**Kick-off: motorised brick car for the gearing course**

We sell building courses online to clubs and parents. For the lesson on gears we need a small motorised car that a child of eight or over builds by hand from studded bricks, runs, and takes apart again. We plan 20,000 kits a year.

What it must do:
- Run straight at two speeds, changed by hand with the car complete: under 15 mm/s and over 50 mm/s. All gearing outside the motor must be in view.
- Climb a 10° ramp and stay there when the power is cut.
- Carry a child's hand pressing on its top with 50 N.
- Stay within 200 x 75 x 120 mm and 200 g, so that it goes back in its carton built.

What it must fit:
- Our brick system: 8 mm stud pitch, 9.6 mm bricks, 3.2 mm plates, 4.9 mm beam holes centred 5.8 mm above the base, cross axles 4.7 mm across with 1.8 mm arms, module 1 gears.
- Our hand-held battery box: six AA cells, a forward/off/reverse switch and a keyed 2 x 2 plug.

Other kits will reuse the motor unit, so it has its own ratings: 9 V, 2.8 W under load, 405 rpm free, 0.036 N m rated and 0.11 N m stalled, delivered to a cross axle. It arrives closed. EN 71-1 and EN IEC 62115 apply; a stalled motor must not overheat.

Kits travel as loose parts by parcel. The return we fear most is a car built slightly wrong that then won't run, so parts should find their own places.

The works cost should be under 16 euros a kit, motor included. The maker is a toy moulding shop. We will pay for 45 moulds at most, none with more than four slides, and the shop does no machining on moulded parts.

## Design

**1. What the brief asks of the drive**

At the 200 g limit, a 10° ramp pulls back with 0.2 × 9.81 × sin 10° = 0.34 N. On a 30 mm tyre that is 5 N mm at the axle. The car needs little torque, but a large reduction: 15 mm/s on that tyre is under 10 rpm, from a motor unit that turns at 405 rpm. The two speeds must differ by more than 50/15 = 3.3.

**2. Two speeds from two gear sizes**

- Stepped belt pulleys could change speed. A 3.3:1 spread from 24 mm pulleys needs a 13 mm one as well, where the belt slips at about half the torque, and one more mould.
- Sliding gears show the lesson better. Beam holes in stacked courses lie 9.6 mm apart. Two courses (19.2 mm) suit about 38 teeth in all; 24 and 14 would give a spread of only 2.9, and with fewer teeth the small gear is undercut.
- Three courses (28.8 mm) take 40 and 16 teeth. Their standard centre distance is 28 mm, and a profile shift of 0.35 mm on each gear fills most of the rest.

Each shaft carries one gear of each size, so two moulds make four gears. The spread is 2.5 × 2.5 = 6.25.

**3. A shift between fixed stops**

- The upper gears and four half bushes form a closed stack of 31.6 mm in a 32.2 mm room between the tower's walls.
- On the lower shaft the two gears touch, with a half bush at each end.
- The knob and a half bush meet the rear wall's two faces and limit travel to 8.0 mm. Between the gears lies 0.6 mm of neutral, so both pairs never engage together.
- Sliding teeth have bevelled ends.

There is no detent. Two sprung jaws in the motor's socket rub on the axle and hold it with an estimated 3 N.

**4. Worm, then belt**

Further spur stages from the same two gears would need four pairs: three give 15.6:1, and the low speed would be 16 mm/s. A single-start worm on a 24-tooth wheel gives 24:1 in one stage, and also holds the car in neutral. Its lead angle is atan(1/8) = 7.1°, which holds while dry friction stays above about 0.12.

- Low: 405 × 16/40 / 24 = 6.75 rpm, or 10.6 mm/s.
- High: 405 × 40/16 / 24 = 42 rpm, or 66 mm/s.

From the worm wheel to the rear axle is 78.4 mm. Idler gears would pass a blocked wheel's load back to the worm. A round silicone belt, stretched by 15% from 201 mm, slips at an estimated 20 N mm: four times the ramp's need, and a soft limit for all behind it.

**5. The motor unit**

A two-stage spur train of 19:1 would put a 19 mm wheel about 12 mm beside the 20 mm can, some 31 mm across before any wall. Two planetary stages stay on the can's axis inside a case 23.6 mm across. Suns of 11, planets of 13 and one ring of 37 teeth give (1 + 37/11)² = 19.0. A bought 7,700 rpm can motor then gives 405 rpm; it must supply about 36 / (19 × 0.8) = 2.4 N mm.

The output is a blind cross socket. In low gear the axle stops 0.3 mm off its floor; in high gear 3.9 mm stays engaged. The carrier's disc rests against the ring's face, so a push on the axle misses the gears.

A 1.7 ohm thermistor is to cut a stall at 85 °C. A board, modelled bare, is to carry suppression parts and a resettable fuse that holds 0.35 A at 60 °C, above the 0.31 A load.

**6. Chassis and tower**

Two 21-stud beams carry the deck and a 152 mm wheelbase. The rear wall is one stud thick, the front wall two. Booms behind the tower carry the pulley shaft, and a clear housing holds worm and wheel at 16 mm centres.

The rear axle lies under the booms' end, and above it a prop of five short beams holds up each boom. With the axle 40 mm further forward, a hand on the booms or the rear wall would tip the car back. The props leave 24 mm in which to reach the knob from the right. On the left the belt's front strand crosses that gap, about 13 mm behind the rear wall.

The roof is one 4 x 8 piece, a full brick high, with studs under both sides. Two 2 x 8 plates would reach about 40 MPa, ABS's yield, between the walls, and could lever themselves off when pressed on their inner halves. The brick reaches about 10 MPa lengthwise. Crosswise, a rib at each stud pitch stiffens its thin top: 50 N on the middle of one gives 50 × 28.8 / 4 / 15.5 mm³ = 23 MPa.

With 50 N over the front wall, at the roof's side edge, the nearer side beam takes 90%, and bends with 0.9 × 50 × 72 × 80 / 152 = 1,705 N mm. Across a hole that is 1,705 / 59 mm³ = 29 MPa, without the help of deck and tower.

With 50 N over the rear axle, at a boom's side edge, the nearer wheel takes 50 × 46 / 60 = 38 N. It acts 6.9 mm outside the bearing: 38 × 6.9 / 7.2 mm³ = 36 MPa in the acetal axle, which yields above 60.

**7. Making**

At 20,000 kits, moulding every made part but the circuit board suits the shop.

- Bricks, beams, plates, bushes, discs and motor case: ABS; beams need side cores.
- Axles, pins, 24- and 40-tooth gears, ring, carriers and pinion: acetal, for low friction and spring.
- 16-tooth gears, worm and planets: nylon, so that unlike plastics run together.
- Worm housing: clear polycarbonate. Tyres: TPE.
- The worm needs four slides, the limit.
- One grooved disc serves as four wheels and three pulleys. There are 39 moulds.
- Bought: can motor, lead, plug, belt and case screw. The board is FR4.

**8. Lead**

The flat four-core lead leaves the motor at the top of the end away from its output, toward the car's nose. Its moulded relief is trapped between end bell and shell, and its pins are soldered to the board. When parked, it runs down the left side and under the beam to a plug below the deck.

**9. Assembly and service**

1. At the works: solder the lead to the board, press the pinion on the shaft, solder the board to the motor, press the can into the ring, load planets and carriers, and slide all into the frame. Snap on the shell, drive the screw, fit the plug.
2. Stand each long axle in a nest and press on its gears and bushes, each against the last.
3. Build both walls from the third course up and slide them onto the shafts. Add worm housing, booms, pulley axle and roof, then the knob and the motor.
4. Build the chassis, pedestal, first two courses and props. Press tower and motor down together and park the plug.
5. Add upper pulley, bumper, lamp, rear axle, pulleys, belt and wheels.

The belt changes by hand once the left rear wheel is off. The motor cannot lift out alone, because the axle stays in its socket; the tower comes up with it.

**10. Check against the brief**

| Target | Verdict |
|---|---|
| Under 15 and over 50 mm/s | Low met: 10.6, and load only slows it. High not yet shown: 66 without load at 9 V, but 50 at 9 × 50/66 = 6.8 V; drive losses to be worked out, and part-used cells tried. Straight running, with both rear wheels on one axle, to be tested |
| Hand change, gears in view | Met, though the booms hide the worm wheel from the sides; it shows from behind and above. Shift force to be tested |
| Climb and hold at 10° | 5 N mm against about 20. The rear wheels carry about 58% of the weight nose up and 46% nose down, so the tyres need a friction of about 0.3 and 0.4; this, belt slip and worn-in worm to be tested |
| 50 N on top | Met by calculation for roof, side beams and rear axle: 23, 29 and 36 MPa. Props carry a hand on the booms: 50 × 8 × 32 / 40 / 59 mm³ = 5 MPa in the cross beam below. To be tested: the front pins' split legs, which take up to 25 N each, and the grip of the roof's four rear studs, which must hold down 50 × 8 / 48 = 8 N when its front edge is pressed |
| 200 x 75 x 120 mm | Met: 186 x 64 x 113 |
| 200 g | 191 g estimated; to be weighed |
| System and battery box fit | Met on nominal sizes; grip to be tested |
| Motor ratings | 9 V × 0.31 A = 2.8 W; speed and torque to be tested |
| Stall and standards | To be tested: whether a stall trips the thermistor on 7.2 V as on 9 V, and how hot the case gets; then both standards |
| Parts find their places | Missed. Where the lower gears sit along the axle depends on the nest, which is not yet in the kit, and on either shaft the two gears can go on in the wrong order. The kit needs a moulded nest that sets both depths, with a closed trough for each finished shaft, which it enters only with its gears in the right order, and an arrow there toward the car's nose, since a right shaft still fits the walls end for end. The upper stack is closed; to be tested with children |
| 45 moulds, four slides, no machining | Met: 39, or 41 with the nest and a clip for the lead; four; none |
| 16 euros | Not costed; shared discs and gears, a bought can and a snap-on shell serve it. Moulding, bought parts and works assembly to be added up before release |
| Built and taken apart by hand | Not shown; push and pull forces to be measured with children |
| Loose parts by parcel | Not shown; packing to be drawn and drop-tested |

Weak spots, open until mended or agreed with the buyer:
- Without a detent, a child can leave the gears half in mesh. The shift needs one for each gear.
- In high gear the axle sits only in the split part of the socket. The jaws' stress at 0.11 N m is to be worked out; if it is too high, a plain socket must replace them, with the detents alone holding the shaft, since a shorter slit would stiffen the jaws and the shift.
- The upper pulley stands 2 mm inboard of the lower, so the belt runs 1.5° askew. Test runs must show that it stays in its grooves; if not, the pulleys must be brought into line.
- The parked lead hangs to about 6 mm above the floor, and at 200 mm it makes the child carry the battery box close beside the car. It needs a clip under the beam, and the buyer's word on its length.

Next steps, since the model that follows has no nest yet; both hold up its release:
1. Press with 50 N all over the top, edges included, and try the tyres' grip on the ramp.
2. Draw the nest and let children build both shafts in it and fit them in the tower.

design.py (build123d, millimetres) builds the pieces and their assembly, and ends with product, the parts list, where each made piece names the folder of its shop programs. Its other words: bodies: what moves as one, the first standing still; joins: how the copies of a body hold; joints: a tree, each at 0 in the pose drawn; holds_by: the pair that keeps a setting, or hand, or load; stops: copies that meet at the end of a range; couples: gears, screws, belts and cables; rolls: how it runs on the floor; cables: drawn only; order: each copy with the way it comes from, and how far; show: about six seconds of the product at work; along: threaded on before the wire is fixed; planet: wheels on a carrier; in_place: wound, tied or threaded where it sits; yearly: how many are made in a year; spec: the ratings, loads, sizes and flows of such a product; drives: what moves each axis. Part 1 of 2:

FILE: design.py
"""Motorised brick car: a planetary gear motor, a sliding two-speed gearbox, a worm stage and a belt to the rear axle."""
import functools
import math

from build123d import *


# ---------------------------------------------------------------- the building system's standard faces
PITCH = 8.0
PLATE_H = 3.2
BRICK_H = 3 * PLATE_H
GAP = 0.1  # each face stands this far inside the grid
DRAFT = 0.5
WALL = 1.5
ROOF = 1.2
STUD_D = 4.87  # walls, tubes and bars grip it by 0.035 a side, so these faces need the system's tolerance of 0.01
STUD_H = 1.6
STUD_R = 0.3
STUD_BORE = 3.0
STUD_ROOM = 1.7  # least headroom over a stud
DIMPLE_D = 2.4  # cores a solid stud from below
TUBE_D = 6.51
TUBE_BORE = 4.5  # 4.8 in the standard; a wall of 1 mm fills
BAR_D, BAR_RIB = 3.2, 1.0
HOLE_D, HOLE_Z = 4.9, 5.8  # pin and axle hole, 0.2 of running play
SEAT_D, SEAT_DEPTH = 6.2, 0.8  # its counterbore
SLEEVE_D = 6.8  # wall round a hole
TOE_H = 1.8  # upright lip at the thin end of a slope
POCKET_L, POCKET_AT = 1.8, 3.6  # cores an overhang behind each of its studs
AXLE_D, AXLE_ARM = 4.7, 1.8  # cross axle
AXLE_NOSE = 0.6
AXLE_GRIP = 0.02  # a cross bore is this much narrower than the axle, and has crush ribs that hold if it comes out wide
AXLE_SLIP = 0.15  # or this much wider, where it slides
AXLE_LAND = 3.2  # a long bore is straight over this length and has draft beyond it
BITE = 0.1  # a crush rib stands this far into the axle
GRIP_AT, GRIP_H, GRIP_FLANK, GRIP_RAMP = 1.55, 0.3, 0.2, 1.2
CRUSH_RIB, KNOB_RIB = (0.05, 1.2, BITE), (0.05, 3.2, BITE)  # width and length of the crest, and its bite
LEAD_IN = 0.3
SLIT_W = 1.0
GATE_SINK = 0.5  # a pin gate on a face that runs or seats is sunk by the height of its stub

# ---------------------------------------------------------------- connectors
UNIT = PITCH - 2 * GAP  # a gear's hub or a beam is one unit wide
PIN_BORE = 3.0
PIN_LIP_D, PIN_LIP_RAMP = 5.5, 45  # the lip is ramped on both sides, so that a hand pulls the pin out again
PIN_FLANGE_D, PIN_FLANGE_L = 6.0, 0.7
PIN_SLIT_L = 6.4  # the legs bend 0.3 at 2.3% strain
BUSH_D, BUSH_WAIST, BUSH_FLANGE = 7.4, 6.4, 1.0
HALF_BUSH_L = PITCH / 2
BUSH_L, BUSH_SLIT_L = 5.9, 3.0  # the pulley's spacer, three quarters of a stud long
JOINER_FLUTE_D, JOINER_FLUTE_AT = 2.0, 3.7
JOINER_DEPTH, JOINER_GRIP = 6.4, 0.04  # the axle is pushed home to a shoulder
ROUND_D = 15.2  # 15.8 in the standard; this clears the bumper's studs
ROUND_NOTCH_W = 4.0

# ---------------------------------------------------------------- wheels and belt
DISC_D, DISC_W = 24.0, 3.2
DISC_HUB_D, DISC_HUB_W = 7.6, 3.9
DISC_WEB_D, DISC_WEB_W = 20.0, 2.4  # the web is sunk in both faces, inside the rim
DISC_HOLES, DISC_HOLE_AT = 6, 7.5
DISC_SLIT_L, DISC_SLIT_W = 12.0, 0.8
GROOVE_W, GROOVE_AT = 1.7, 11.9  # round-bottomed; takes the belt or a tyre's bead
TYRE_D, TREAD_W, TYRE_R = 30.0, 2.2, 0.8
TYRE_STRETCH = 0.3  # its bead is moulded this much under the groove's radius
BELT_D = GROOVE_W  # stretched by 15%, it pulls 1 N a strand and slips at 20 N mm

# ---------------------------------------------------------------- open gears
MODULE, PRESSURE = 1.0, 20
LARGE_Z, SMALL_Z, WHEEL_Z = 40, 16, 24
SPUR_SHIFT = 0.35  # fills the 28.8 mm between three courses
BACKLASH = 0.1  # off each tooth's thickness
TOOTH_W = 3.7
TOOTH_BEVEL, TIP_BEVEL = 0.4, 0.7  # the ends of the teeth that slide into mesh
WEB_W = 1.8
RIM_T = 1.5
BOSS_D = 6.7
PIN_BOSS_W = UNIT - 2 * SEAT_DEPTH  # as long as a standard hole between its counterbores
RIB_W = 1.4
LARGE_FRAME, LARGE_FRAME_R, LARGE_SLIT_L = 19.0, 3.5, 13.0
SMALL_ADDENDUM = 1.1  # keeps the contact ratio over 1 with all the bearing play taken up
SMALL_HOLE_D, SMALL_HOLE_AT = 2.0, 4.7
WHEEL_SLIT_L = 12.0
WORM_D, WORM_ROOT_D, WORM_PITCH_D = 9.8, 6.2, 8.0
WORM_L = 2 * PITCH - 2 * GAP
WORM_LEAD = math.pi * MODULE
WORM_THREAD = 1.35  # thinned to pass the wheel's straight teeth
RUN_OUT, RUN_OUT_L = (170, 305), 1.1  # the thin end of the thread is taken off between these angles

# ---------------------------------------------------------------- worm housing
BOX_COLS, BOX_ROWS, BOX_H = 4, 2, 10 * PLATE_H
BOX_WALL = 1.2
BOX_WORM_Z = PLATE_H + HOLE_Z
BOX_WHEEL_Z = BOX_WORM_Z + 2 * PITCH
BOX_WINDOW_L, BOX_WINDOW_TOP = WORM_L + 0.3, 14.4
BOX_SLOT_W, BOX_SLOT_Z = UNIT + 0.3, 14.8
BOX_BOSS_D = 8.6
BOX_BEARING_D = 7.4

# ---------------------------------------------------------------- gear motor: x from its nose, z from its axis
MOTOR_COLS, MOTOR_ROWS = 6, 2
MOTOR_L = MOTOR_COLS * PITCH - GAP
MOTOR_AXIS_H = 12.2
CASE_R, CASE_WALL = 11.8, 1.2
END_WALL = 1.0
CASE_FIT, END_PLAY = 0.1, 0.2  # a side, and along the axis
BASE_TOP = -9.6
FLOOR_TOP = -9.0
RIB_AT, RIB_FACE, RIB_FLANK = 13.6, 3.6, 46  # the two ridges along the upper corners
RIB_ANGLE, RIB_FOOT = 45, 9.5
RIB_X = 8.0
NOSE_TIP_R, NOSE_CONE_X = 9.6, 3.0
NOSE_BOSS_D = 7.2
NOSE_X = 9.2  # inner face of the nose
NOSE_POCKET_D, NOSE_POCKET_AT = 3.6, 7.2
SEAM_X, RIB_SEAM_X = 11.0, 19.0  # where the white shell begins, between and on the ridges
TONGUE_Y, TONGUE_Z = (3.0, 4.8), (2.2, 4.6)  # edges of the shell's upper and side tongues, at those two places
PRY_SLOT = 0.5  # the upper tongue stops short by this much
CHEEK_X, CHEEK_TOP = (22.0, 43.0, 45.0), -5.0  # the grey trough's edge falls from the side tongue, runs level, and drops to the base
TROUGH_R = 10.2
END_BEVEL_X, END_R, END_TOP, END_FLAT_W = 45.0, 9.9, 8.0, 9.0
HOOK_W, HOOK_T, HOOK_AT = 2.6, 1.0, 11.9  # free over 10.2 under its ridge, it dips 0.5 at 0.7% strain
HOOK_SIDE, HOOK_ROOM = 1.0, 0.2  # room beside it in its pocket, and over it in the shell
BARB_X, BARB_L, BARB_H = 20.9, 2.6, 0.7
WINDOW_L, WINDOW_W = 3.0, 2.8
CHANNEL_W = 3.2
CORES, CORE_D, CORE_PITCH, LEAD_Z = 4, 1.2, 1.1, 8.9  # the flat lead, where it leaves the shell
COLLAR_X, COLLAR_T = 45.0, 1.0  # inner face of the collar round it
RELIEF_W, RELIEF_L, RELIEF_TOP = 6.4, 5.0, 9.9  # the strain relief on the lead's end
RELIEF_TAB_W, RELIEF_TAB_Z = 10.0, 3.6
LEAD_PIN_D, LEAD_PINS = 0.5, ((4.0, 4.6), (-4.0, 4.6))  # its two switched cores end in these
SCREW_D, SCREW_L, SCREW_HEAD = 1.4, 4.5, (2.7, 1.15)  # holds the shell's end down
SCREW_X, SCREW_Z, SCREW_PILOT, SCREW_HOLE = 45.9, -11.0, 1.1, 1.6
SCREW_BOSS_W, SCREW_BOSS_TOP = 3.0, -6.4
FINE_MODULE, FINE_PRESSURE, FINE_BACKLASH = 0.4, 25, 0.04
SUN_Z, PLANET_Z, PLANETS = 11, 13, 3
RING_Z = SUN_Z + 2 * PLANET_Z
ORBIT = FINE_MODULE * (SUN_Z + PLANET_Z) / 2
PLANET_W, PLANET_PIN_D = 2.4, 2.0
PLANET_POCKET_W, PLANET_GATE_AT = 0.9, 1.5  # the pocket round its gate
CARRIER_D, CARRIER_T = 13.0, 1.2
THRUST_D = 16.4  # the output carrier's disc, which lies between the nose and the ring's face
OUTPUT_D, OUTPUT_PROUD = 7.4, 2.4  # its hub stands out of the nose, and so keeps 3.9 of the axle in high gear
SOCKET_FLOOR = 0.8  # shuts the axle's socket off from the gears
JAW_L = 7.0  # a slit this deep parts the socket's mouth into two springy jaws
PAD_AT, PAD_L, PAD_BITE = 1.8, 1.2, 0.05  # each jaw's friction pad: its middle from the mouth, its crest, and how far it stands into the axle
RUN, FLOAT = 0.2, 0.1  # play of a moulded bearing, and beside each planet
STAGE_L = CARRIER_T + PLANET_W + 3 * FLOAT
OUTPUT_X = NOSE_X + 2 * FLOAT  # front face of each carrier's disc
CARRIER_X = OUTPUT_X + STAGE_L
RING_X = OUTPUT_X + CARRIER_T + FLOAT
RING_D, RING_L, RING_FLOOR = 18.2, 6.5, 1.8
KEY_W, KEY_H = HOOK_W + 2 * (HOOK_SIDE - CASE_FIT), 1.1  # its keys lie in the hooks' pockets
LUG_W, LUG_L = 6.0, 3.0
CAN_X = RING_X + RING_L + RING_FLOOR
CAN_D, CAN_FLATS, CAN_L = 20.0, 15.0, 25.0  # size 130 can motor
CAN_BOSS_D, CAN_BOSS_L = 6.0, 1.6
BELL_L = 4.5  # the nylon end of that length
SHAFT_D, SHAFT_L = 2.0, 4.2  # it ends 0.2 inside the pinion
SHAFT_FLAT, FLAT_L = 1.5, 2.2
ARMATURE_D, ARMATURE_L, COMMUTATOR_D, COMMUTATOR_L = 12.6, 14.0, 4.4, 5.0
CAN_END, AIR_GAP = 2.0, 0.4
TAG_D, TAG_L, TAG_AT = 0.8, 2.2, 6.2
POST_D, STAND_OFF = 2.0, 0.8  # a nylon post round each tag keeps the board off the end bell
PRESS = 0.04
BOARD_W, BOARD_H, BOARD_T, BOARD_R = 17.0, 12.4, 0.8, 3.0
CAN_REAR = CAN_X + CAN_L
BOARD_X = CAN_REAR + STAND_OFF
TAG_HOLE_D, LEAD_HOLE_D = 1.0, 0.8
PLUG_H, PLUG_LEAD_Z, PLUG_MOUTH = 2 * PLATE_H, 4.0, 3.0  # the system's 2 x 2 power plug
PLUG_CONTACT, PLUG_CONTACT_PITCH, PLUG_KEY = (2.0, 0.6), 2.4, 1.6

# ---------------------------------------------------------------- layout: columns and rows in studs, levels in plates
AXLE_Z = TYRE_D / 2
CHASSIS_Z = AXLE_Z - HOLE_Z
DECK = 4
REAR_WALL, FRONT_WALL = 0.5, 6
MOTOR_COL = 11
BOOM_COL, BOOM_ROW, BOOM_LEVEL = -2, 1.5, 24
PROP_COL = BOOM_COL - 2  # the booms' end, with the props and the rear axle under it
SIDE_ROW, NOSE_COL = 2.5, 15.5


def course(n):
    """Level of the tower's n-th course."""
    return DECK + 3 * (n - 1)


def height(level):
    return CHASSIS_Z + level * PLATE_H


LOWER_Z = height(course(3)) + HOLE_Z
UPPER_Z = height(course(6)) + HOLE_Z
PULLEY_X, PULLEY_Z = BOOM_COL * PITCH, height(BOOM_LEVEL) + HOLE_Z
REAR_X, FRONT_X = PROP_COL * PITCH, 15 * PITCH
BEAM_Y = (SIDE_ROW + 0.5) * PITCH
UPPER_PULLEY_Y, LOWER_PULLEY_Y = 24.0, 26.0  # the round belt runs 1.5 degrees askew between them
REAR_WHEEL_Y, FRONT_WHEEL_Y = 30.0, 26.2
PULLEY_AXLE_Y = 2.0
BUMPER_X = (NOSE_COL + 0.5) * PITCH
LAMP_Z = height(DECK) + HOLE_Z
MOTOR_X = (MOTOR_COL - MOTOR_COLS / 2) * PITCH
ROOM = ((REAR_WALL + 0.5) * PITCH - GAP, (FRONT_WALL - 1) * PITCH + GAP)  # the walls' faces toward the gears
BUSH_OFF = (UNIT + HALF_BUSH_L) / 2  # from a gear to the half bush that touches it
# Both sets of gears are closed stacks. The upper one has two half bushes between its gears and fills the room but for 0.6; the lower gears touch.
# So 0.6 of neutral always lies between the teeth's ends, and 2.2 between their full flanks
UPPER_AXLE_X, UPPER_SMALL_X = 8.0, sum(ROOM) / 2 - UNIT / 2 - HALF_BUSH_L
UPPER_LARGE_X = UPPER_SMALL_X + UNIT + 2 * HALF_BUSH_L
LOWER_LARGE_X, KNOB_X = 23.0, -8.6
LOWER_SMALL_X = LOWER_LARGE_X + UNIT
# The shift ends where the knob or a half bush meets the rear wall. At the low gear's stop the axle is 0.3 off its socket's floor,
# and the large gears' bosses are 1.6 apart at the least
SHIFT_AHEAD = round(2 * GAP - PITCH - KNOB_X, 1)
SHIFT_BACK = round(LOWER_LARGE_X - UNIT / 2 - HALF_BUSH_L - ROOM[0], 1)
LOWER_AXLE_X = KNOB_X + 6 * PITCH - 2 * GAP - JOINER_DEPTH  # seated in the knob
PLUG_X, PLUG_Z = 5 * PITCH, height(DECK - 1) - PLUG_H  # the plug is parked under the deck
LEAD_DROP_X, LEAD_BEND = 11 * PITCH, 6.0  # where the lead passes round the left beam, and its least radius

STAGE_RATIO = 1 + RING_Z / SUN_Z
LOW_GEAR = LARGE_Z / SMALL_Z
LEAN = math.tan(math.radians(DRAFT))
ON_BASE = (Align.CENTER, Align.CENTER, Align.MIN)


# ================================================================ shared features
def polar(radius, degrees):
    return radius * math.cos(math.radians(degrees)), radius * math.sin(math.radians(degrees))


def grid(cols, rows):
    """Stud centres of a piece."""
    return [((i - (cols - 1) / 2) * PITCH, (j - (rows - 1) / 2) * PITCH) for i in range(cols) for j in range(rows)]


def between(cols, rows):
    """Centres of the tubes, bars and holes that lie between the studs."""
    return grid(cols - 1, max(rows - 1, 1))


def footprint(cols, rows, inset=0.0, plane=Plane.XY):
    with BuildSketch(plane) as sketch:
        Rectangle(cols * PITCH - 2 * (GAP + inset), rows * PITCH - 2 * (GAP + inset))
    return sketch.sketch


def outline(plane, *points):
    with BuildSketch(plane) as sketch:
        with BuildLine():
            Polyline(*points, close=True)
        make_face()
    return sketch.sketch


def drafted(sketch, length, angle=DRAFT):
    """A sketch on any plane, extruded so that it narrows by the draft; a negative length goes the other way."""
    solids = []
    for face in sketch.faces():
        place = Plane(face.center(), z_dir=face.normal_at()).location
        solid = Solid.extrude_taper(face.moved(place.inverse()), (0, 0, abs(length)), angle)
        solids.append((solid if length > 0 else solid.mirror(Plane.XY)).moved(place))
    return Part(solids)


def turned(*points):
    """A solid of revolution about Z through (radius, z) points."""
    with BuildPart() as solid:
        revolve(outline(Plane.XZ, *points), Axis.Z)
    return solid.part


@functools.cache
def stud(bored=False):
    with BuildPart() as knob:
        Cylinder(STUD_D / 2, STUD_H, align=ON_BASE)
        fillet(knob.edges().sort_by(Axis.Z)[-1], STUD_R)
        if bored:
            Cylinder(STUD_BORE / 2, STUD_H, align=ON_BASE, mode=Mode.SUBTRACT)
    return knob.part


@functools.cache
def dimple():
    """The core under a solid stud, placed on the piece's top face."""
    return turned((0, -ROOF - GAP), (DIMPLE_D / 2, -ROOF - GAP), (DIMPLE_D / 2 - GAP, STUD_H - ROOF), (0, STUD_H - ROOF))


@functools.cache
def hollow(cols, rows, depth):
    """The room under a piece, less the tubes or bars that grip the studs below."""
    with BuildPart() as room:
        extrude(footprint(cols, rows, WALL), depth, taper=DRAFT)
        if cols > 1:
            grow = depth * LEAN
            post = [(TUBE_BORE / 2, 0), (TUBE_D / 2, 0), (TUBE_D / 2 + grow, depth), (TUBE_BORE / 2 - grow, depth)] if rows > 1 else \
                   [(0, 0), (BAR_D / 2, 0), (BAR_D / 2 + grow, depth), (0, depth)]
            post = turned(*post)
            with Locations(*between(cols, rows)):
                add(post, mode=Mode.SUBTRACT)
        if cols > 1 and rows == 1 and depth > PLATE_H:
            with BuildSketch(Plane.XY.offset(depth), mode=Mode.PRIVATE) as ribs:
                with Locations(*between(cols, rows)):
                    Rectangle(BAR_RIB + 2 * grow, PITCH)
            add(drafted(ribs.sketch, -depth), mode=Mode.SUBTRACT)
    return room.part


@functools.cache
def pin_hole(length=UNIT, lean=0.0):
    """A standard hole along Z, counterbored at both ends."""
    end, seat = length / 2, length / 2 - SEAT_DEPTH
    half = [(HOLE_D / 2 + seat * lean, seat), (SEAT_D / 2, seat), (SEAT_D / 2, end), (0, end)]
    return turned((HOLE_D / 2, 0), *half, *[(r, -z) for r, z in reversed(half)])


def cross(arm=AXLE_ARM, span=AXLE_D):
    with BuildSketch() as sketch:
        Rectangle(2 * span, arm)
        Rectangle(arm, 2 * span)
        Circle(span / 2, mode=Mode.INTERSECT)
    return sketch.sketch


@functools.cache
def grips(wide, long, bite):
    """Four ramped ribs on the flats of the arms that lie along X."""
    foot_w, foot_l = wide + 2 * GRIP_FLANK, long + 2 * GRIP_RAMP
    with BuildPart() as ribs:
        with GridLocations(2 * GRIP_AT, 0, 2, 1):
            with Locations((0, bite - (AXLE_ARM + GRIP_H) / 2, 0)):
                Wedge(foot_w, GRIP_H, foot_l, GRIP_FLANK, GRIP_RAMP, foot_w - GRIP_FLANK, foot_l - GRIP_RAMP)
        mirror(about=Plane.XZ)
    return ribs.part


@functools.cache
def cross_bore(length, land=None, fit=-AXLE_GRIP, grip=CRUSH_RIB, grip_at=0.0):
    """The bore for a cross axle, along Z about the origin, with a lead-in at each mouth and ribs that grip.
    It is straight over `land` (from, to), or all through, and opens by the draft beyond it; a land that starts below the bore leaves it blind there."""
    low, high = land or (-length / 2, length / 2)
    with BuildPart() as bore:
        with Locations((0, 0, max(low, -length / 2))):
            add(extrude(cross(AXLE_ARM + fit, AXLE_D + fit), high - max(low, -length / 2), mode=Mode.PRIVATE))
        for way, reach in ((1, length / 2 - high), (-1, length / 2 + low)):
            grow, mouth = fit + 2 * reach * LEAN, Pos(0, 0, way * length / 2)
            if reach > 0:
                add(drafted(mouth * cross(AXLE_ARM + grow, AXLE_D + grow), -way * reach))
            if reach >= 0:
                add(drafted(mouth * cross(AXLE_ARM + grow + 2 * LEAD_IN, AXLE_D + grow + 2 * LEAD_IN), -way * (LEAD_IN + GAP), 45))
        if grip:
            with Locations((0, 0, grip_at)):
                add(grips(*grip), mode=Mode.SUBTRACT)
    return bore.part


def hub_gate_pocket(length):
    """Sinks one of the four lobes between a cross bore's arms, at the upper end of a hub; the gate lies there."""
    with BuildPart() as pocket:
        with Locations((AXLE_ARM / 2 - GAP, AXLE_ARM / 2 - GAP, length / 2 - GATE_SINK)):
            Box(BUSH_D / 2 - AXLE_ARM / 2, BUSH_D / 2 - AXLE_ARM / 2, GATE_SINK, align=Align.MIN)
    return pocket.part


# ================================================================ bricks, plates and beams
def brick(cols, rows, high):
    with BuildPart() as piece:
        extrude(footprint(cols, rows), high, taper=DRAFT)
        add(hollow(cols, rows, high - ROOF), mode=Mode.SUBTRACT)
        with Locations(*[(x, y, high) for x, y in grid(cols, rows)]):
            add(stud())
            add(dimple(), mode=Mode.SUBTRACT)
    return piece.part


def make_brick_2x4():
    return brick(4, 2, BRICK_H)


def make_plate_1x3():
    return brick(3, 1, PLATE_H)


def make_plate_1x4():
    return brick(4, 1, PLATE_H)


def make_plate_1x6():
    return brick(6, 1, PLATE_H)


def make_plate_2x6():
    return brick(6, 2, PLATE_H)


def make_plate_6x8():
    return brick(8, 6, PLATE_H)


def make_roof_brick_4x8():
    """A brick with a rib across it through each row of tubes; the tubes stay free where they grip the studs."""
    deep = BRICK_H - ROOF / 2 - STUD_ROOM
    with BuildPart() as piece:
        add(brick(8, 4, BRICK_H))
        with BuildSketch(Plane.XY.offset(BRICK_H - ROOF / 2), mode=Mode.PRIVATE) as ribs:
            with Locations(*between(8, 1)):
                Rectangle(BAR_RIB + 2 * deep * LEAN, 4 * PITCH - 2 * GAP - WALL)
        add(drafted(ribs.sketch, -deep))
    return piece.part


def beam(cols):
    holes = [(x, HOLE_Z) for x, _ in between(cols, 1)]
    with BuildPart() as piece:
        extrude(footprint(cols, 1), BRICK_H, taper=DRAFT)
        add(hollow(cols, 1, BRICK_H - ROOF), mode=Mode.SUBTRACT)
        with BuildSketch(Plane.XZ):
            with Locations(*holes):
                Circle(SLEEVE_D / 2)
                Rectangle(SLEEVE_D, BRICK_H - ROOF / 2 - HOLE_Z, align=(Align.CENTER, Align.MIN))
        extrude(amount=(UNIT - WALL) / 2, both=True)
        with Locations(*[Location((x, 0, z), (90, 0, 0)) for x, z in holes]):
            add(pin_hole(), mode=Mode.SUBTRACT)
        with Locations(*[(x, y, BRICK_H) for x, y in grid(cols, 1)]):
            add(stud(bored=True))
    return piece.part


def make_beam_1x2():
    return beam(2)


def make_beam_1x4():
    return beam(4)


def make_beam_1x6():
    return beam(6)


def make_beam_1x21():
    return beam(21)


# ================================================================ slopes
def side_view(cols, flat, top, toe, inset, bowed):
    """A slope from the side: level over its first studs, then falling toward +X, straight or on an arc."""
    end, ridge = cols * PITCH / 2 - GAP - inset, (flat - cols / 2) * PITCH - inset / 3
    with BuildSketch(Plane.XZ) as sketch:
        with BuildLine():
            Polyline((end, toe), (end + GAP, toe - GAP), (end + GAP, -GAP), (-end - GAP, -GAP), (-end - GAP, top), (ridge, top))
            if bowed:
                TangentArc((ridge, top), (end, toe), tangent=(1, 0))
            else:
                Line((ridge, top), (end, toe))
        make_face()
    return sketch.sketch


def slope(cols, flat=1, bowed=False):
    with BuildPart() as piece:
        extrude(footprint(cols, 1), BRICK_H + PLATE_H, taper=DRAFT)
        extrude(side_view(cols, flat, BRICK_H, TOE_H, 0, bowed), PITCH, both=True, mode=Mode.INTERSECT)
        with BuildPart(mode=Mode.SUBTRACT):
            add(hollow(cols, 1, BRICK_H))
            extrude(side_view(cols, flat, BRICK_H - ROOF, STUD_H, WALL, bowed), PITCH, both=True, mode=Mode.INTERSECT)
        with Locations(*[(x, y, BRICK_H) for x, y in grid(cols, 1)[:flat]]):
            add(stud())
            add(dimple(), mode=Mode.SUBTRACT)
    return piece.part


def make_slope_1x2():
    return slope(2)


def make_slope_1x3():
    return slope(3)


def make_curved_slope_1x6():
    return slope(6, flat=2, bowed=True)


def inverted_slope(cols):
    """Stands on its first stud and overhangs toward +X; the overhang is cored from above."""
    end, heel = cols * PITCH / 2 - GAP, (1 - cols / 2) * PITCH - GAP
    foot, *overhang = grid(cols, 1)
    rise = (BRICK_H - TOE_H) / (end - heel)
    skin = ROOF * math.hypot(1, rise)
    with BuildPart() as piece:
        add(drafted(footprint(cols, 1, plane=Plane.XY.offset(BRICK_H)), -BRICK_H))
        extrude(outline(Plane.XZ, (heel, 0), (end, 0), (end, BRICK_H - TOE_H)), PITCH, both=True, mode=Mode.SUBTRACT)
        with Locations(foot):
            add(hollow(1, 1, BRICK_H - ROOF), mode=Mode.SUBTRACT)
        with Locations((*foot, BRICK_H)):
            add(stud())
            add(dimple(), mode=Mode.SUBTRACT)
        with Locations(*[(x, y, BRICK_H) for x, y in overhang]):
            add(stud(bored=True))
        with BuildSketch(Plane.XY.offset(BRICK_H), mode=Mode.PRIVATE) as cores:
            with Locations(*overhang):
                Circle(STUD_BORE / 2)
            with Locations(*[(x - POCKET_AT, y) for x, y in overhang]):
                RectangleRounded(POCKET_L, UNIT - 2 * WALL, POCKET_L / 4)
        with BuildPart(mode=Mode.SUBTRACT):
            add(drafted(cores.sketch, -BRICK_H))
            extrude(outline(Plane.XZ, (-end, -GAP), (end, -GAP), (end, BRICK_H - TOE_H + skin), (heel, skin), (-end, skin)), PITCH, both=True, mode=Mode.SUBTRACT)
    return piece.part


def make_inverted_slope_1x2():
    return inverted_slope(2)


def make_inverted_slope_1x3():
    return inverted_slope(3)


def round_notches():
    with BuildPart() as notches:
        with PolarLocations(ROUND_D / 2 - WALL / 2, 4, 45):
            Box(2 * WALL, ROUND_NOTCH_W, STUD_ROOM, align=ON_BASE)
    return notches.part


def make_round_brick():
    """The head lamp: a round 2 x 2 brick with a cross bore, notched where the studs below would stand."""
    depth = BRICK_H - ROOF
    grow = depth * LEAN
    with BuildPart() as piece:
        Box(2 * PITCH, 2 * PITCH, BRICK_H, align=ON_BASE)
        with Locations(*[(x, y, BRICK_H) for x, y in grid(2, 2)]):
            add(stud())
        Cone(ROUND_D / 2, ROUND_D / 2 - (BRICK_H + PLATE_H) * LEAN, BRICK_H + PLATE_H, align=ON_BASE, mode=Mode.INTERSECT)
        add(turned((TUBE_D / 2, 0), (ROUND_D / 2 - WALL, 0), (ROUND_D / 2 - WALL - grow, depth), (TUBE_D / 2 + grow, depth)), mode=Mode.SUBTRACT)
        add(round_notches(), mode=Mode.SUBTRACT)
        with Locations((0, 0, BRICK_H / 2)):
            add(cross_bore(BRICK_H, (-AXLE_LAND / 2, AXLE_LAND / 2)), mode=Mode.SUBTRACT)
    return piece.part


# ================================================================ axles, pins and bushes
def axle_bar(start, end):
    with BuildPart() as bar:
        with Locations((0, 0, start)):
            Cylinder(AXLE_D / 2, end - start, align=ON_BASE)
        fillet(bar.edges().filter_by(GeomType.CIRCLE), AXLE_NOSE)
        extrude(cross(span=PITCH), end - start, both=True, mode=Mode.INTERSECT)
    return bar.part


def axle(studs):
    return axle_bar(GAP - studs * PITCH / 2, studs * PITCH / 2 - GAP)


def make_axle_6():
    return axle(6)


def make_axle_8():
    return axle(8)


def make_axle_10():
    return axle(10)


def pin_half():
    """From the flange at z = 0 to a slit end whose lip springs out into the far counterbore. The lip is oval, so it is round once the legs are pinched."""
    tip = PITCH - GAP
    ramp = (PIN_LIP_D - AXLE_D) / 2 / math.tan(math.radians(PIN_LIP_RAMP))
    lip = tip - ramp
    with BuildPart() as half:
        add(turned((0, 0), (PIN_FLANGE_D / 2, 0), (PIN_FLANGE_D / 2, PIN_FLANGE_L), (AXLE_D / 2, PIN_FLANGE_L), (AXLE_D / 2, lip), (0, lip)))
        with BuildSketch(Plane.XY.offset(lip), mode=Mode.PRIVATE) as crest:
            SlotOverall(PIN_LIP_D, HOLE_D - GAP, rotation=90)
        for length in (ramp, -ramp - GAP):
            add(drafted(crest.sketch, length, PIN_LIP_RAMP))
        Cone(PIN_BORE / 2 - tip * LEAN, PIN_BORE / 2, tip, align=ON_BASE, mode=Mode.SUBTRACT)
        with BuildSketch(Plane.YZ):
            with Locations((0, tip)):
                SlotOverall(2 * PIN_SLIT_L, SLIT_W, rotation=90)
        extrude(amount=PITCH, both=True, mode=Mode.SUBTRACT)
    return half.part


def make_pin():
    with BuildPart() as piece:
        add(pin_half())
        mirror(about=Plane.XY)
    return piece.part


def make_axle_pin():
    with BuildPart() as piece:
        add(pin_half())
        Cylinder(AXLE_D / 2, ROOF, align=ON_BASE)
        add(axle_bar(GAP - PITCH, ROOF))
    return piece.part


def spool(length):
    half = [(BUSH_WAIST / 2, length / 2 - BUSH_FLANGE - LEAD_IN), (BUSH_D / 2, length / 2 - BUSH_FLANGE), (BUSH_D / 2, length / 2), (0, length / 2)]
    with BuildPart() as piece:
        add(turned(*half, *[(r, -z) for r, z in reversed(half)]))
        add(cross_bore(length), mode=Mode.SUBTRACT)
    return piece.part


def make_half_bush():
    return spool(HALF_BUSH_L)


def make_bush():
    with BuildPart() as piece:
        add(spool(BUSH_L))
        with BuildSketch(Plane.YZ):
            SlotOverall(BUSH_SLIT_L, SLIT_W, rotation=90)
        extrude(amount=PITCH, both=True, mode=Mode.SUBTRACT)
    return piece.part


def make_joiner():
    """A fluted axle joiner, here the knob of the gear shift."""
    half = PITCH - GAP
    with BuildPart() as piece:
        with BuildSketch():
            Circle(BUSH_D / 2)
            with PolarLocations(JOINER_FLUTE_AT, 4, 45):
                Circle(JOINER_FLUTE_D / 2, mode=Mode.SUBTRACT)
        extrude(amount=half, taper=2 * DRAFT)
        with Locations((0, 0, half - JOINER_DEPTH / 2)):
            add(cross_bore(JOINER_DEPTH, (-JOINER_DEPTH, AXLE_LAND - JOINER_DEPTH / 2), -JOINER_GRIP, KNOB_RIB, (KNOB_RIB[1] - JOINER_DEPTH) / 2 - GAP), mode=Mode.SUBTRACT)
        with Locations((0, 0, ROOF / 2)):
            Cone(DIMPLE_D / 2 - GAP, DIMPLE_D / 2, half - JOINER_DEPTH - ROOF / 2, align=ON_BASE, mode=Mode.SUBTRACT)
        mirror(about=Plane.XY)
    return piece.part


# ================================================================ wheels and belt
def groove_section(outer, at=GROOVE_AT):
    with BuildSketch(Plane.XZ) as sketch:
        with Locations((at, 0)):
            Circle(GROOVE_W / 2)
            Rectangle(outer - at, GROOVE_W, align=(Align.MIN, Align.CENTER))
    return sketch.sketch


def make_disc():
    """Wheel and pulley alike: a grooved rim, a sunk web with six pin holes whose counterbores scallop the rim, and a slit hub."""
    mouth = [(HOLE_D / 2, DISC_WEB_W / 2 - GAP), (HOLE_D / 2 + GAP, DISC_WEB_W / 2), (0, DISC_WEB_W / 2)]
    hole = turned(*mouth, *[(r, -z) for r, z in reversed(mouth)])
    with BuildPart() as piece:
        Cylinder(DISC_D / 2, DISC_W)
        with BuildSketch(Plane.XY.offset(DISC_W / 2), Plane.XY.reverse().offset(DISC_W / 2)):
            Circle(DISC_WEB_D / 2)
            with PolarLocations(DISC_HOLE_AT, DISC_HOLES, 90):
                Circle(SEAT_D / 2)
        extrude(amount=(DISC_WEB_W - DISC_W) / 2, mode=Mode.SUBTRACT)
        Cylinder(DISC_HUB_D / 2, DISC_HUB_W)
        revolve(groove_section(DISC_D), Axis.Z, mode=Mode.SUBTRACT)
        with PolarLocations(DISC_HOLE_AT, DISC_HOLES, 90):
            add(hole, mode=Mode.SUBTRACT)
        add(cross_bore(DISC_HUB_W), mode=Mode.SUBTRACT)
        with BuildSketch():
            SlotOverall(DISC_SLIT_L, DISC_SLIT_W)
        extrude(amount=DISC_HUB_W, both=True, mode=Mode.SUBTRACT)
    return piece.part


def make_tyre():
    seat = DISC_D / 2 - TYRE_STRETCH
    with BuildPart() as piece:
        with BuildSketch(Plane.XZ) as tread:
            Polygon((seat, -DISC_W / 2), (TYRE_D / 2, -TREAD_W / 2), (TYRE_D / 2, TREAD_W / 2), (seat, DISC_W / 2), align=None)
            fillet(tread.vertices().group_by(Axis.X)[-1], TYRE_R)
        revolve(axis=Axis.Z)
        revolve(groove_section(seat + GAP, GROOVE_AT - TYRE_STRETCH), Axis.Z)
    return piece.part


def make_belt():
    """The round belt as it lies on its two pulleys, which stand on the X axis."""
    centres, skew = math.hypot(REAR_X - PULLEY_X, PULLEY_Z - AXLE_Z), LOWER_PULLEY_Y - UPPER_PULLEY_Y
    with BuildPart() as piece:
        with BuildLine() as path:
            for y in (-GROOVE_AT, GROOVE_AT):
                Bezier((0, y, 0), (GROOVE_AT, y, 0), (centres - GROOVE_AT, y, skew), (centres, y, skew))
            ThreePointArc((centres, -GROOVE_AT, skew), (centres + GROOVE_AT, 0, skew), (centres, GROOVE_AT, skew))
            ThreePointArc((0, GROOVE_AT), (-GROOVE_AT, 0), (0, -GROOVE_AT))
        with BuildSketch(Plane.YZ):
            with Locations((-GROOVE_AT, 0)):
                Circle(BELT_D / 2)
        sweep(path=path.wire())
    return piece.part


# ================================================================ gears
def teeth(count, module=MODULE, pressure=PRESSURE, shift=0.0, backlash=BACKLASH, addendum=0.9, dedendum=1.25, first=0.0):
    """An involute gear's outline; `first` is the angle of its first tooth."""
    angle = math.radians(pressure)
    pitch = module * count / 2
    base, tip, root = pitch * math.cos(angle), pitch + module * (addendum + shift), pitch - module * (dedendum - shift)
    thickness = module * (math.pi / 2 + 2 * shift * math.tan(angle)) - backlash

    def half(radius):
        roll = math.acos(min(base / radius, 1))
        return math.degrees(thickness / (2 * pitch) + math.tan(angle) - angle - math.tan(roll) + roll)

    start = max(base, root)
    flank = [start, start + 0.45 * (tip - start), tip]
    with BuildSketch() as sketch:
        with BuildLine():
            for k in range(count):
                at, ahead = first + 360 * k / count, first + 360 * (k + 1) / count
                for side in (-1, 1):
                    ThreePointArc(*[polar(r, at + side * half(r)) for r in flank])
                    if root < start:
                        Line(polar(root, at + side * half(root)), polar(start, at + side * half(start)))
                Line(polar(tip, at - half(tip)), polar(tip, at + half(tip)))
                Line(polar(root, at + half(root)), polar(root, ahead - half(root)))
        make_face()
    return sketch.sketch


def rim_radius(count, shift):
    return MODULE * (count / 2 + shift - 1.25) - RIM_T


def webbed(count, shift=0.0, sliding=False, addendum=0.9, first=0.0):
    """A toothed rim on a thin web; teeth that slide into mesh are bevelled at both ends."""
    full = teeth(count, shift=shift, addendum=addendum, first=first)
    with BuildPart() as blank:
        if sliding:
            end = teeth(count, shift=shift, backlash=BACKLASH + 2 * TOOTH_BEVEL, addendum=addendum - TIP_BEVEL / MODULE, first=first)
            face, flank = TOOTH_W / 2, TOOTH_W / 2 - TOOTH_BEVEL
            loft([Pos(0, 0, z) * section for z, section in ((-face, end), (-flank, full), (flank, full), (face, end))], ruled=True, clean=False)
        else:
            extrude(full, TOOTH_W / 2, both=True)
        Cylinder(rim_radius(count, shift), TOOTH_W, mode=Mode.SUBTRACT)
        Cylinder(rim_radius(count, shift), WEB_W)
    return blank.part


def make_gear_40():
    holes = [(x, y) for x, y in grid(4, 4) if min(abs(x), abs(y)) < PITCH]
    crosses = [polar(PITCH, 90 * k) for k in range(4)]
    with BuildPart() as piece:
        add(webbed(LARGE_Z, SPUR_SHIFT, sliding=True))
        for turn in (45, -45):
            Box(2 * rim_radius(LARGE_Z, SPUR_SHIFT) + RIM_T, RIB_W, TOOTH_W, rotation=(0, 0, turn))
        with BuildSketch():
            RectangleRounded(LARGE_FRAME, LARGE_FRAME, LARGE_FRAME_R)
            with Locations(*holes):
                Circle(BOSS_D / 2)
        extrude(amount=PIN_BOSS_W / 2, both=True)
        with Locations((0, 0), *crosses):
            Cylinder(BOSS_D / 2, UNIT)
        add(hub_gate_pocket(UNIT), mode=Mode.SUBTRACT)
        with BuildSketch():
            with Locations(*holes):
                Circle(HOLE_D / 2)
            with PolarLocations(PITCH, 4):
                SlotOverall(LARGE_SLIT_L, SLIT_W, rotation=90)
        extrude(amount=UNIT / 2, both=True, mode=Mode.SUBTRACT)
        with Locations((0, 0), *crosses):
            add(cross_bore(UNIT), mode=Mode.SUBTRACT)
    return piece.part


def make_gear_24():
    with BuildPart() as piece:
        add(webbed(WHEEL_Z, addendum=0.75))
        with Locations(*grid(2, 2)):
            Cylinder(BOSS_D / 2, UNIT)
        Cylinder(BUSH_D / 2, UNIT)
        with BuildSketch():
            with Locations(*grid(2, 2)):
                Circle(HOLE_D / 2)
            SlotOverall(WHEEL_SLIT_L, SLIT_W)
        extrude(amount=UNIT / 2, both=True, mode=Mode.SUBTRACT)
        add(cross_bore(UNIT), mode=Mode.SUBTRACT)
    return piece.part


def make_gear_16():
    """A tooth gap lines up with each arm of the axle, so either pair can slide into mesh."""
    with BuildPart() as piece:
        add(webbed(SMALL_Z, SPUR_SHIFT, sliding=True, addendum=SMALL_ADDENDUM, first=180 / SMALL_Z))
        Cylinder(BOSS_D / 2, UNIT)
        with PolarLocations(SMALL_HOLE_AT, 4, 45):
            Cylinder(SMALL_HOLE_D / 2, WEB_W, mode=Mode.SUBTRACT)
        add(cross_bore(UNIT), mode=Mode.SUBTRACT)
        add(hub_gate_pocket(UNIT), mode=Mode.SUBTRACT)
    return piece.part


def make_worm():
    """Single start, right-handed; it floats on its axle between the housing's thrust walls."""
    turns = math.ceil(WORM_L / WORM_LEAD / 2) + 1

    def groove(radius):
        return (WORM_LEAD - WORM_THREAD) / 2 + (radius - WORM_PITCH_D / 2) * math.tan(math.radians(PRESSURE))

    root, out = WORM_ROOT_D / 2, WORM_D / 2 + LEAD_IN
    with BuildPart() as cutter:
        with BuildLine() as helix:
            Helix(WORM_LEAD, WORM_LEAD, WORM_PITCH_D / 2)
        sweep(outline(Plane.XZ, (root, -groove(root)), (out, -groove(out)), (out, groove(out)), (root, groove(root))), helix.wire(), is_frenet=True)
    with BuildPart() as blunt:
        with BuildSketch(Plane.XZ):
            with Locations((root + GAP / 2, WORM_L / 2 - RUN_OUT_L)):
                Rectangle(WORM_D / 2, 2 * RUN_OUT_L, align=Align.MIN)
        revolve(axis=Axis.Z, revolution_arc=RUN_OUT[1] - RUN_OUT[0])
    with BuildPart() as piece:
        Cylinder(WORM_D / 2, WORM_L, rotation=(0, 0, 45))
        for k in range(-turns, turns):
            with Locations((0, 0, (k + 0.5) * WORM_LEAD)):
                add(cutter.part, mode=Mode.SUBTRACT)
        with Locations(Rot(0, 0, RUN_OUT[0]), Rot(180, 0, RUN_OUT[0])):
            add(blunt.part, mode=Mode.SUBTRACT)
        add(cross_bore(WORM_L, (-AXLE_LAND / 2, AXLE_LAND / 2), AXLE_SLIP, None), mode=Mode.SUBTRACT)
        add(hub_gate_pocket(WORM_L), mode=Mode.SUBTRACT)
    return piece.part


def wheel_slot():
    """The room for the worm wheel, open at the top of the housing and into the worm's window."""
    with BuildSketch(Plane.XY.offset(BOX_H)) as mouth:
        Rectangle(BOX_COLS * PITCH - 2 * (GAP + BOX_WALL), BOX_SLOT_W + 2 * (BOX_H - BOX_SLOT_Z) * LEAN)
    with BuildPart() as slot:
        add(drafted(mouth.sketch, BOX_SLOT_Z - BOX_H))
        with Locations((0, 0, BOX_WINDOW_TOP - LEAD_IN)):
            Box(BOX_WINDOW_L, BOX_SLOT_W, BOX_SLOT_Z - BOX_WINDOW_TOP + LEAD_IN, align=ON_BASE)
    return slot.part


def make_worm_housing():
    length, width = BOX_COLS * PITCH - 2 * GAP, BOX_ROWS * PITCH - 2 * GAP
    inner, thrust = length / 2 - BOX_WALL, BOX_WINDOW_L / 2 + BOX_WALL
    holes = [(x, BOX_WHEEL_Z) for x, _ in between(BOX_COLS, 1)]
    side, low = Plane.XZ.offset(width / 2), (Align.CENTER, Align.MIN)
    recess = (width - BOX_SLOT_W) / 2 - BOX_WALL - GAP
    with BuildPart() as pockets:
        # the window that takes the worm, and a bay round each of its bearings
        with BuildSketch(side, mode=Mode.PRIVATE) as windows:
            with Locations((0, PLATE_H)):
                Rectangle(BOX_WINDOW_L + width * LEAN, BOX_WINDOW_TOP - PLATE_H, align=low)
            with Locations((-(inner + thrust) / 2, PLATE_H), ((inner + thrust) / 2, PLATE_H)):
                Rectangle(inner - thrust, BOX_SLOT_Z - BOX_WALL - PLATE_H, align=low)
        add(drafted(windows.sketch, -width / 2))
        # the recess in each cheek, round the bosses of its three holes
        with BuildSketch(side, mode=Mode.PRIVATE) as cheek:
            with Locations((0, BOX_SLOT_Z + BOX_WALL)):
                Rectangle(2 * inner, BOX_H - BOX_SLOT_Z - 2 * BOX_WALL, align=low)
        add(drafted(cheek.sketch, -recess))
        with Locations(*[Location((x, recess - width / 2, z), (90, 0, 0)) for x, z in holes]):
            Cone(BOX_BOSS_D / 2, BOX_BOSS_D / 2 - 2 * recess * LEAN, recess, align=ON_BASE, mode=Mode.SUBTRACT)
        mirror(about=Plane.XZ)
    with BuildPart() as piece:
        Box(length, width, BOX_H, align=ON_BASE)
        add(pockets.part, mode=Mode.SUBTRACT)
        with Locations(*[Location((way * (inner + thrust) / 2, 0, BOX_WORM_Z), (0, 90, 0)) for way in (1, -1)]):
            Cylinder(BOX_BEARING_D / 2, inner - thrust + BOX_WALL)
        add(wheel_slot(), mode=Mode.SUBTRACT)
        add(hollow(BOX_COLS, BOX_ROWS, PLATE_H - ROOF), mode=Mode.SUBTRACT)
        with Locations(*[Location((x, 0, z), (90, 0, 0)) for x, z in holes]):
            add(pin_hole(width, LEAN), mode=Mode.SUBTRACT)
        with Locations(Location((0, 0, BOX_WORM_Z), (0, 90, 0))):
            add(pin_hole(length), mode=Mode.SUBTRACT)
    return piece.part


# ================================================================ gear motor
def across(x):
    """The motor's cross-section plane: its X is the motor's y, its Y the motor's z."""
    return Plane.YZ.offset(x)


def ridge_plane(way):
    """X along the motor, Y out through the ridge on that side."""
    out = Vector(0, *polar(1, 90 - way * RIB_ANGLE))
    return Plane((0, 0, 0), x_dir=(1, 0, 0), z_dir=Vector(1, 0, 0).cross(out))


def ridges(x, points):
    """One outline of (across, outward) points on each of the two ridges."""
    with BuildSketch(across(x)) as sketch:
        for way in (1, -1):
            add(outline(Plane.XY, *points).rotate(Axis.Z, way * RIB_ANGLE))
    return sketch.sketch


def strip(wide, inner, outer, flare=0.0):
    return [(-wide / 2, inner), (wide / 2, inner), (wide / 2 + flare, outer), (-wide / 2 - flare, outer)]


RIDGE_FLARE = (RIB_AT - RIB_FOOT) * math.tan(math.radians(RIB_FLANK))
RIDGE = strip(RIB_FACE + 2 * RIDGE_FLARE, RIB_FOOT, RIB_AT, -RIDGE_FLARE)


def case_section(x, inset=0.0, ridged=True, barrel=True):
    """The case across its axis: a barrel on a foot two studs wide, with a ridge on each upper corner."""
    with BuildSketch(across(x)) as sketch:
        if barrel:
            Circle(CASE_R - inset)
        Rectangle(MOTOR_ROWS * PITCH - 2 * (GAP + inset), MOTOR_AXIS_H + ROOF, align=(Align.CENTER, Align.MAX))
        if ridged:
            for way in (1, -1):
                add(outline(Plane.XY, *RIDGE).rotate(Axis.Z, way * RIB_ANGLE))
    return sketch.sketch


def along_motor(*points):
    """A solid of revolution about the motor's axis through (x, radius) points."""
    with BuildPart() as solid:
        revolve(outline(Plane.XY, *points), Axis.X)
    return solid.part


def under_seam(top, start=SEAM_X):
    """All that lies below a face of the base, which falls toward the rear by the draft."""
    rear, low = MOTOR_L + PITCH, -MOTOR_AXIS_H - PITCH
    with BuildPart() as solid:
        extrude(outline(Plane.XZ, (start, top), (rear, top - (rear - start) * LEAN), (rear, low), (start, low)), 2 * PITCH, both=True)
    return solid.part


def ridge_notches(play):
    """Where the frame's ridges run on into the shell, between its three tapered tongues."""
    def flared(plane, edge):
        return outline(plane, (SEAM_X, edge[0] - play), (RIB_SEAM_X, edge[1] - play), (RIB_SEAM_X, RIB_AT), (SEAM_X, RIB_AT))

    with BuildPart() as notches:
        extrude(flared(Plane.XY, TONGUE_Y), 2 * PITCH, both=True)
        extrude(flared(Plane.XZ, TONGUE_Z), 2 * PITCH, both=True, mode=Mode.INTERSECT)
        mirror(about=Plane.XZ)
    return notches.part


def cheeks(play):
    """Where the frame's trough rises beside the can, under the shell's side tongues."""
    knee, heel, toe = CHEEK_X
    top, low = CHEEK_TOP + play, -MOTOR_AXIS_H - PITCH
    with BuildPart() as solid:
        extrude(outline(Plane.XZ, (SEAM_X, play - TONGUE_Z[0]), (knee, top), (heel + play, top - (heel - knee) * LEAN), (toe + play, BASE_TOP - CASE_WALL / 2),
                        (toe + play, low), (SEAM_X, low)), 2 * PITCH, both=True)
    return solid.part


def pry_slot():
    with BuildPart() as slot:
        with Locations((SEAM_X, 0, 0)):
            Box(PRY_SLOT, 2 * TONGUE_Y[1], 2 * PITCH, align=(Align.MIN, Align.CENTER, Align.MIN))
    return slot.part


def hook_pockets():
    """The room under each ridge, in which its hook lies free and the ring's key sits."""
    deep = RIB_SEAM_X - RING_X
    half, roof = HOOK_W / 2 + HOOK_SIDE + deep * LEAN, HOOK_AT + BARB_H - GAP
    side = [(half, RING_D / 2 - KEY_H), (half, roof - HOOK_SIDE), (HOOK_W / 2, roof)]
    return drafted(ridges(RIB_SEAM_X, [*side, *[(-u, v) for u, v in reversed(side)]]), -deep)


def hook_tunnels():
    """The gap over each hook; it opens in the ridge's front end, where the steel that forms the barb's catch is drawn"""
    roof = HOOK_AT + BARB_H
    with BuildPart() as tunnels:
        for way in (1, -1):
            extrude(outline(ridge_plane(way), (RIB_X, HOOK_AT), (BARB_X, HOOK_AT), (BARB_X, roof), (RIB_X, roof + (BARB_X - RIB_X) * LEAN)), HOOK_W / 2 + GAP, both=True)
    return tunnels.part


def snap_windows(top):
    """The two windows that take the barbs; their inner walls stand upright, since a slide leaves them upward"""
    start = BARB_X - END_PLAY
    with BuildPart() as windows:
        for way in (1, -1):
            corners = [ridge_plane(way).from_local_coords((0, out, side * way * WINDOW_W / 2)) for out, side in ((HOOK_AT + GAP, 1), (HOOK_AT + GAP, -1), (RIB_AT, -1))]
            points = [(p.Y, p.Z) for p in corners]
            extrude(outline(across(start), *points, (points[-1][0], top), (points[0][0], top)), WINDOW_L, dir=(1, 0, 0))
    return windows.part


def lead_section(plane, grow=0.0):
    """An oval round the flat lead."""
    with BuildSketch(plane) as sketch:
        SlotOverall((CORES - 1) * CORE_PITCH + CORE_D + 2 * grow, CORE_D + 2 * grow)
    return sketch.sketch


def across_lead(x):
    return across(x).shift_origin((x, 0, LEAD_Z))


def end_bevel(end, top, wide=4 * PITCH):
    """What a bevel takes off the top of an end."""
    with BuildPart() as wedge:
        extrude(outline(Plane.XZ, (end, top), (end, top + PITCH), (end - PITCH, top + PITCH)), wide / 2, both=True)
    return wedge.part


def screw_boss(bottom, top, play=0.0):
    """A block round the case screw, from the motor's end wall forward."""
    with BuildPart() as block:
        with Locations((SCREW_X - SCREW_BOSS_W / 2 - play, 0, bottom)):
            Box(MOTOR_L - CASE_WALL / 2 - SCREW_X + SCREW_BOSS_W / 2 + play, SCREW_BOSS_W + 2 * play, top - bottom, align=(Align.MIN, Align.CENTER, Align.MIN))
    return block.part

def make_motor_frame():
    """The grey nose with its ring seat and two snap hooks, in one with the trough and the base that grips the pedestal's studs."""
    spigot, base = CASE_WALL + CASE_FIT, Location((MOTOR_COLS * PITCH / 2, 0, -MOTOR_AXIS_H))
    pins = [polar(PITCH, 90 * k) for k in range(4)]
    seat, behind = RING_D / 2 + CASE_FIT, (Align.MIN, Align.CENTER, Align.CENTER)
    with BuildPart() as rebate:
        # the room that the shell and the can take: all behind the seam but the base, the trough, the spigot with its floor, and the ridges
        with Locations((SEAM_X, 0, 0)):
            Box(MOTOR_L, 4 * PITCH, 4 * PITCH, align=behind)
        add(drafted(case_section(SEAM_X, spigot, ridged=False), MOTOR_L - spigot - SEAM_X), mode=Mode.SUBTRACT)
        with BuildPart():
            with Locations((RIB_SEAM_X, 0, 0)):
                Box(MOTOR_L - RIB_SEAM_X, 3 * PITCH, 3 * PITCH, align=behind)
            add(under_seam(FLOOR_TOP, RIB_SEAM_X), mode=Mode.SUBTRACT)
        add(cheeks(0), mode=Mode.SUBTRACT)
        with BuildPart():
            add(along_motor((RIB_SEAM_X, 0), (RIB_SEAM_X, TROUGH_R), (MOTOR_L, TROUGH_R + (MOTOR_L - RIB_SEAM_X) * LEAN), (MOTOR_L, 0)))
            add(under_seam(FLOOR_TOP, RIB_SEAM_X), mode=Mode.SUBTRACT)
        add(under_seam(BASE_TOP), mode=Mode.SUBTRACT)
        add(ridge_notches(0), mode=Mode.SUBTRACT)
    with BuildPart() as piece:
        extrude(case_section(GAP, ridged=False), SEAM_X - GAP)
        extrude(ridges(RIB_X, RIDGE), SEAM_X - RIB_X)
        add(drafted(case_section(SEAM_X), CHEEK_X[-1] - SEAM_X))
        with Locations(base):
            Box(MOTOR_L - GAP, MOTOR_ROWS * PITCH - 2 * GAP, MOTOR_AXIS_H - PITCH, align=ON_BASE)
        split(bisect_by=Plane.XY.offset(-MOTOR_AXIS_H))
        add(rebate.part, mode=Mode.SUBTRACT)
        with BuildPart(mode=Mode.SUBTRACT):
            add(along_motor((GAP, NOSE_TIP_R), (2 * NOSE_CONE_X - GAP, 2 * CASE_R - NOSE_TIP_R), (GAP, 2 * CASE_R - NOSE_TIP_R)))
            Box(2 * PITCH, MOTOR_ROWS * PITCH - 2 * GAP, 2 * PITCH, align=(Align.CENTER, Align.CENTER, Align.MAX), mode=Mode.SUBTRACT)
            with Locations(*[Location((0, y, z), (0, 90, 0)) for y, z in pins]):
                Cylinder(NOSE_BOSS_D / 2, PITCH, align=ON_BASE, mode=Mode.SUBTRACT)
        # output bearing, room for the carrier's disc, and the ring's seat behind its shoulder
        journal, disc = (OUTPUT_D + RUN) / 2, THRUST_D / 2 + RUN
        add(along_motor((GAP, 0), (GAP, journal - NOSE_X * LEAN), (NOSE_X - LEAD_IN, journal), (NOSE_X, journal + LEAD_IN), (NOSE_X, disc), (RING_X, disc), (RING_X, seat),
                        (MOTOR_L, seat + (MOTOR_L - RING_X) * LEAN), (MOTOR_L, 0)), mode=Mode.SUBTRACT)
        # the hooks, each rooted on the floor of its pocket
        add(hook_pockets(), mode=Mode.SUBTRACT)
        add(hook_tunnels(), mode=Mode.SUBTRACT)
        inner, tip = HOOK_AT - HOOK_T, BARB_X + BARB_L
        for way in (1, -1):
            extrude(outline(ridge_plane(way), (RING_X, inner - LEAD_IN), (RING_X + LEAD_IN, inner - GAP), (tip, inner), (tip, HOOK_AT - GAP),
                            (BARB_X + BARB_L / 3, HOOK_AT + BARB_H), (BARB_X, HOOK_AT + BARB_H), (BARB_X, HOOK_AT), (RING_X, HOOK_AT)), HOOK_W / 2, both=True)
        # cores and pin holes
        with BuildSketch(across(RING_X), mode=Mode.PRIVATE) as cores:
            with PolarLocations(NOSE_POCKET_AT, 4, 45):
                Circle(NOSE_POCKET_D / 2)
        add(drafted(cores.sketch, GAP + WALL - RING_X), mode=Mode.SUBTRACT)
        with Locations(*[Location((GAP, y, z), (0, 90, 0)) for y, z in pins]):
            Cylinder(HOLE_D / 2, UNIT, align=ON_BASE, mode=Mode.SUBTRACT)
        # the underside, with a keel below the lowest pin hole
        with BuildPart(mode=Mode.SUBTRACT):
            with Locations(base):
                add(hollow(MOTOR_COLS, MOTOR_ROWS, STUD_ROOM))
            Box(PITCH + TUBE_D / 2 - GAP, 2 * WALL, 4 * PITCH, align=behind, mode=Mode.SUBTRACT)
            with Locations((PITCH, 0, 0)):
                Cylinder((TUBE_D + TUBE_BORE) / 4, 4 * PITCH, mode=Mode.SUBTRACT)
            add(screw_boss(SCREW_Z, FLOOR_TOP), mode=Mode.SUBTRACT)
        # the case screw: a seat for the shell's boss, the hole, and room for the head
        add(screw_boss(SCREW_Z, SCREW_BOSS_TOP, END_PLAY) - under_seam(BASE_TOP), mode=Mode.SUBTRACT)
        with Locations((SCREW_X, 0, SCREW_Z)):
            Cylinder(SCREW_HOLE / 2, SCREW_L, align=ON_BASE, mode=Mode.SUBTRACT)
            Cylinder((SCREW_HEAD[0] + RUN) / 2, SCREW_L, align=(Align.CENTER, Align.CENTER, Align.MAX), mode=Mode.SUBTRACT)
    return piece.part


def case_body(inset):
    """The shell's outside, or with an inset its inside: drafted along the axis, bevelled at the rear, with a sunk flat for the lead."""
    short, slant = inset * END_WALL / CASE_WALL, (CASE_R - END_R) / (MOTOR_L - END_BEVEL_X)
    end, rim, top = MOTOR_L - short, END_R + short * slant - inset * math.hypot(1, slant), END_TOP + short - inset * math.sqrt(2)
    with BuildPart() as solid:
        add(drafted(case_section(SEAM_X, inset, ridged=not inset), end - SEAM_X))
        add(along_motor((0, 0), (0, rim + slant * end), (end, rim), (end, 0)), mode=Mode.INTERSECT)
        add(drafted(case_section(SEAM_X, inset, ridged=False, barrel=False), end - SEAM_X))
        add(end_bevel(end, top, END_FLAT_W + 2 * inset), mode=Mode.SUBTRACT)
    return solid.part


def make_motor_shell():
    with BuildPart() as piece:
        add(case_body(0))
        add(case_body(CASE_WALL), mode=Mode.SUBTRACT)
        add(cheeks(CASE_FIT), mode=Mode.SUBTRACT)
        add(screw_boss(SCREW_Z, SCREW_BOSS_TOP))
        add(under_seam(BASE_TOP), mode=Mode.SUBTRACT)
        with Locations((SCREW_X, 0, SCREW_Z)):
            Cylinder(SCREW_PILOT / 2, SCREW_BOSS_TOP - SCREW_Z, align=ON_BASE, mode=Mode.SUBTRACT)
        # notches for the frame's ridges; behind them the ridges are hollow, and take the hooks
        add(ridge_notches(CASE_FIT), mode=Mode.SUBTRACT)
        add(pry_slot(), mode=Mode.SUBTRACT)
        add(drafted(ridges(RIB_SEAM_X, strip(CHANNEL_W, RING_D / 2, HOOK_AT + HOOK_ROOM)), END_BEVEL_X - 3 * CASE_WALL - RIB_SEAM_X), mode=Mode.SUBTRACT)
        add(snap_windows(RIB_AT), mode=Mode.SUBTRACT)
        # a post on the end wall holds the can motor forward
        post = CAN_REAR + CAN_BOSS_L + FLOAT
        with BuildSketch(across(post)):
            Circle(CAN_BOSS_D / 2 - LEAD_IN)
            Circle(CAN_BOSS_D / 2 - LEAD_IN - END_WALL, mode=Mode.SUBTRACT)
        extrude(amount=MOTOR_L - END_WALL / 2 - post)
        # the collar that takes the pull of the lead's strain relief, and the way out for the lead
        with BuildPart():
            extrude(lead_section(across_lead(COLLAR_X), COLLAR_T), MOTOR_L - COLLAR_X)
            add(case_body(CASE_WALL / 2), mode=Mode.INTERSECT)
        extrude(lead_section(across_lead(COLLAR_X - COLLAR_T), CASE_FIT), PITCH, mode=Mode.SUBTRACT)
    return piece.part


def fine_teeth(count, **form):
    return teeth(count, FINE_MODULE, FINE_PRESSURE, **{"backlash": FINE_BACKLASH, **form})


def planet_pins(disc):
    """A carrier's disc, standing on z = 0, with the pins of its planets."""
    with BuildPart() as carrier:
        Cylinder(disc / 2, CARRIER_T, align=ON_BASE)
        with PolarLocations(ORBIT, PLANETS):
            Cylinder(PLANET_PIN_D / 2, STAGE_L - 2 * FLOAT, align=ON_BASE)
        chamfer(carrier.edges().group_by(Axis.Z)[-1], LEAD_IN)
    return carrier.part
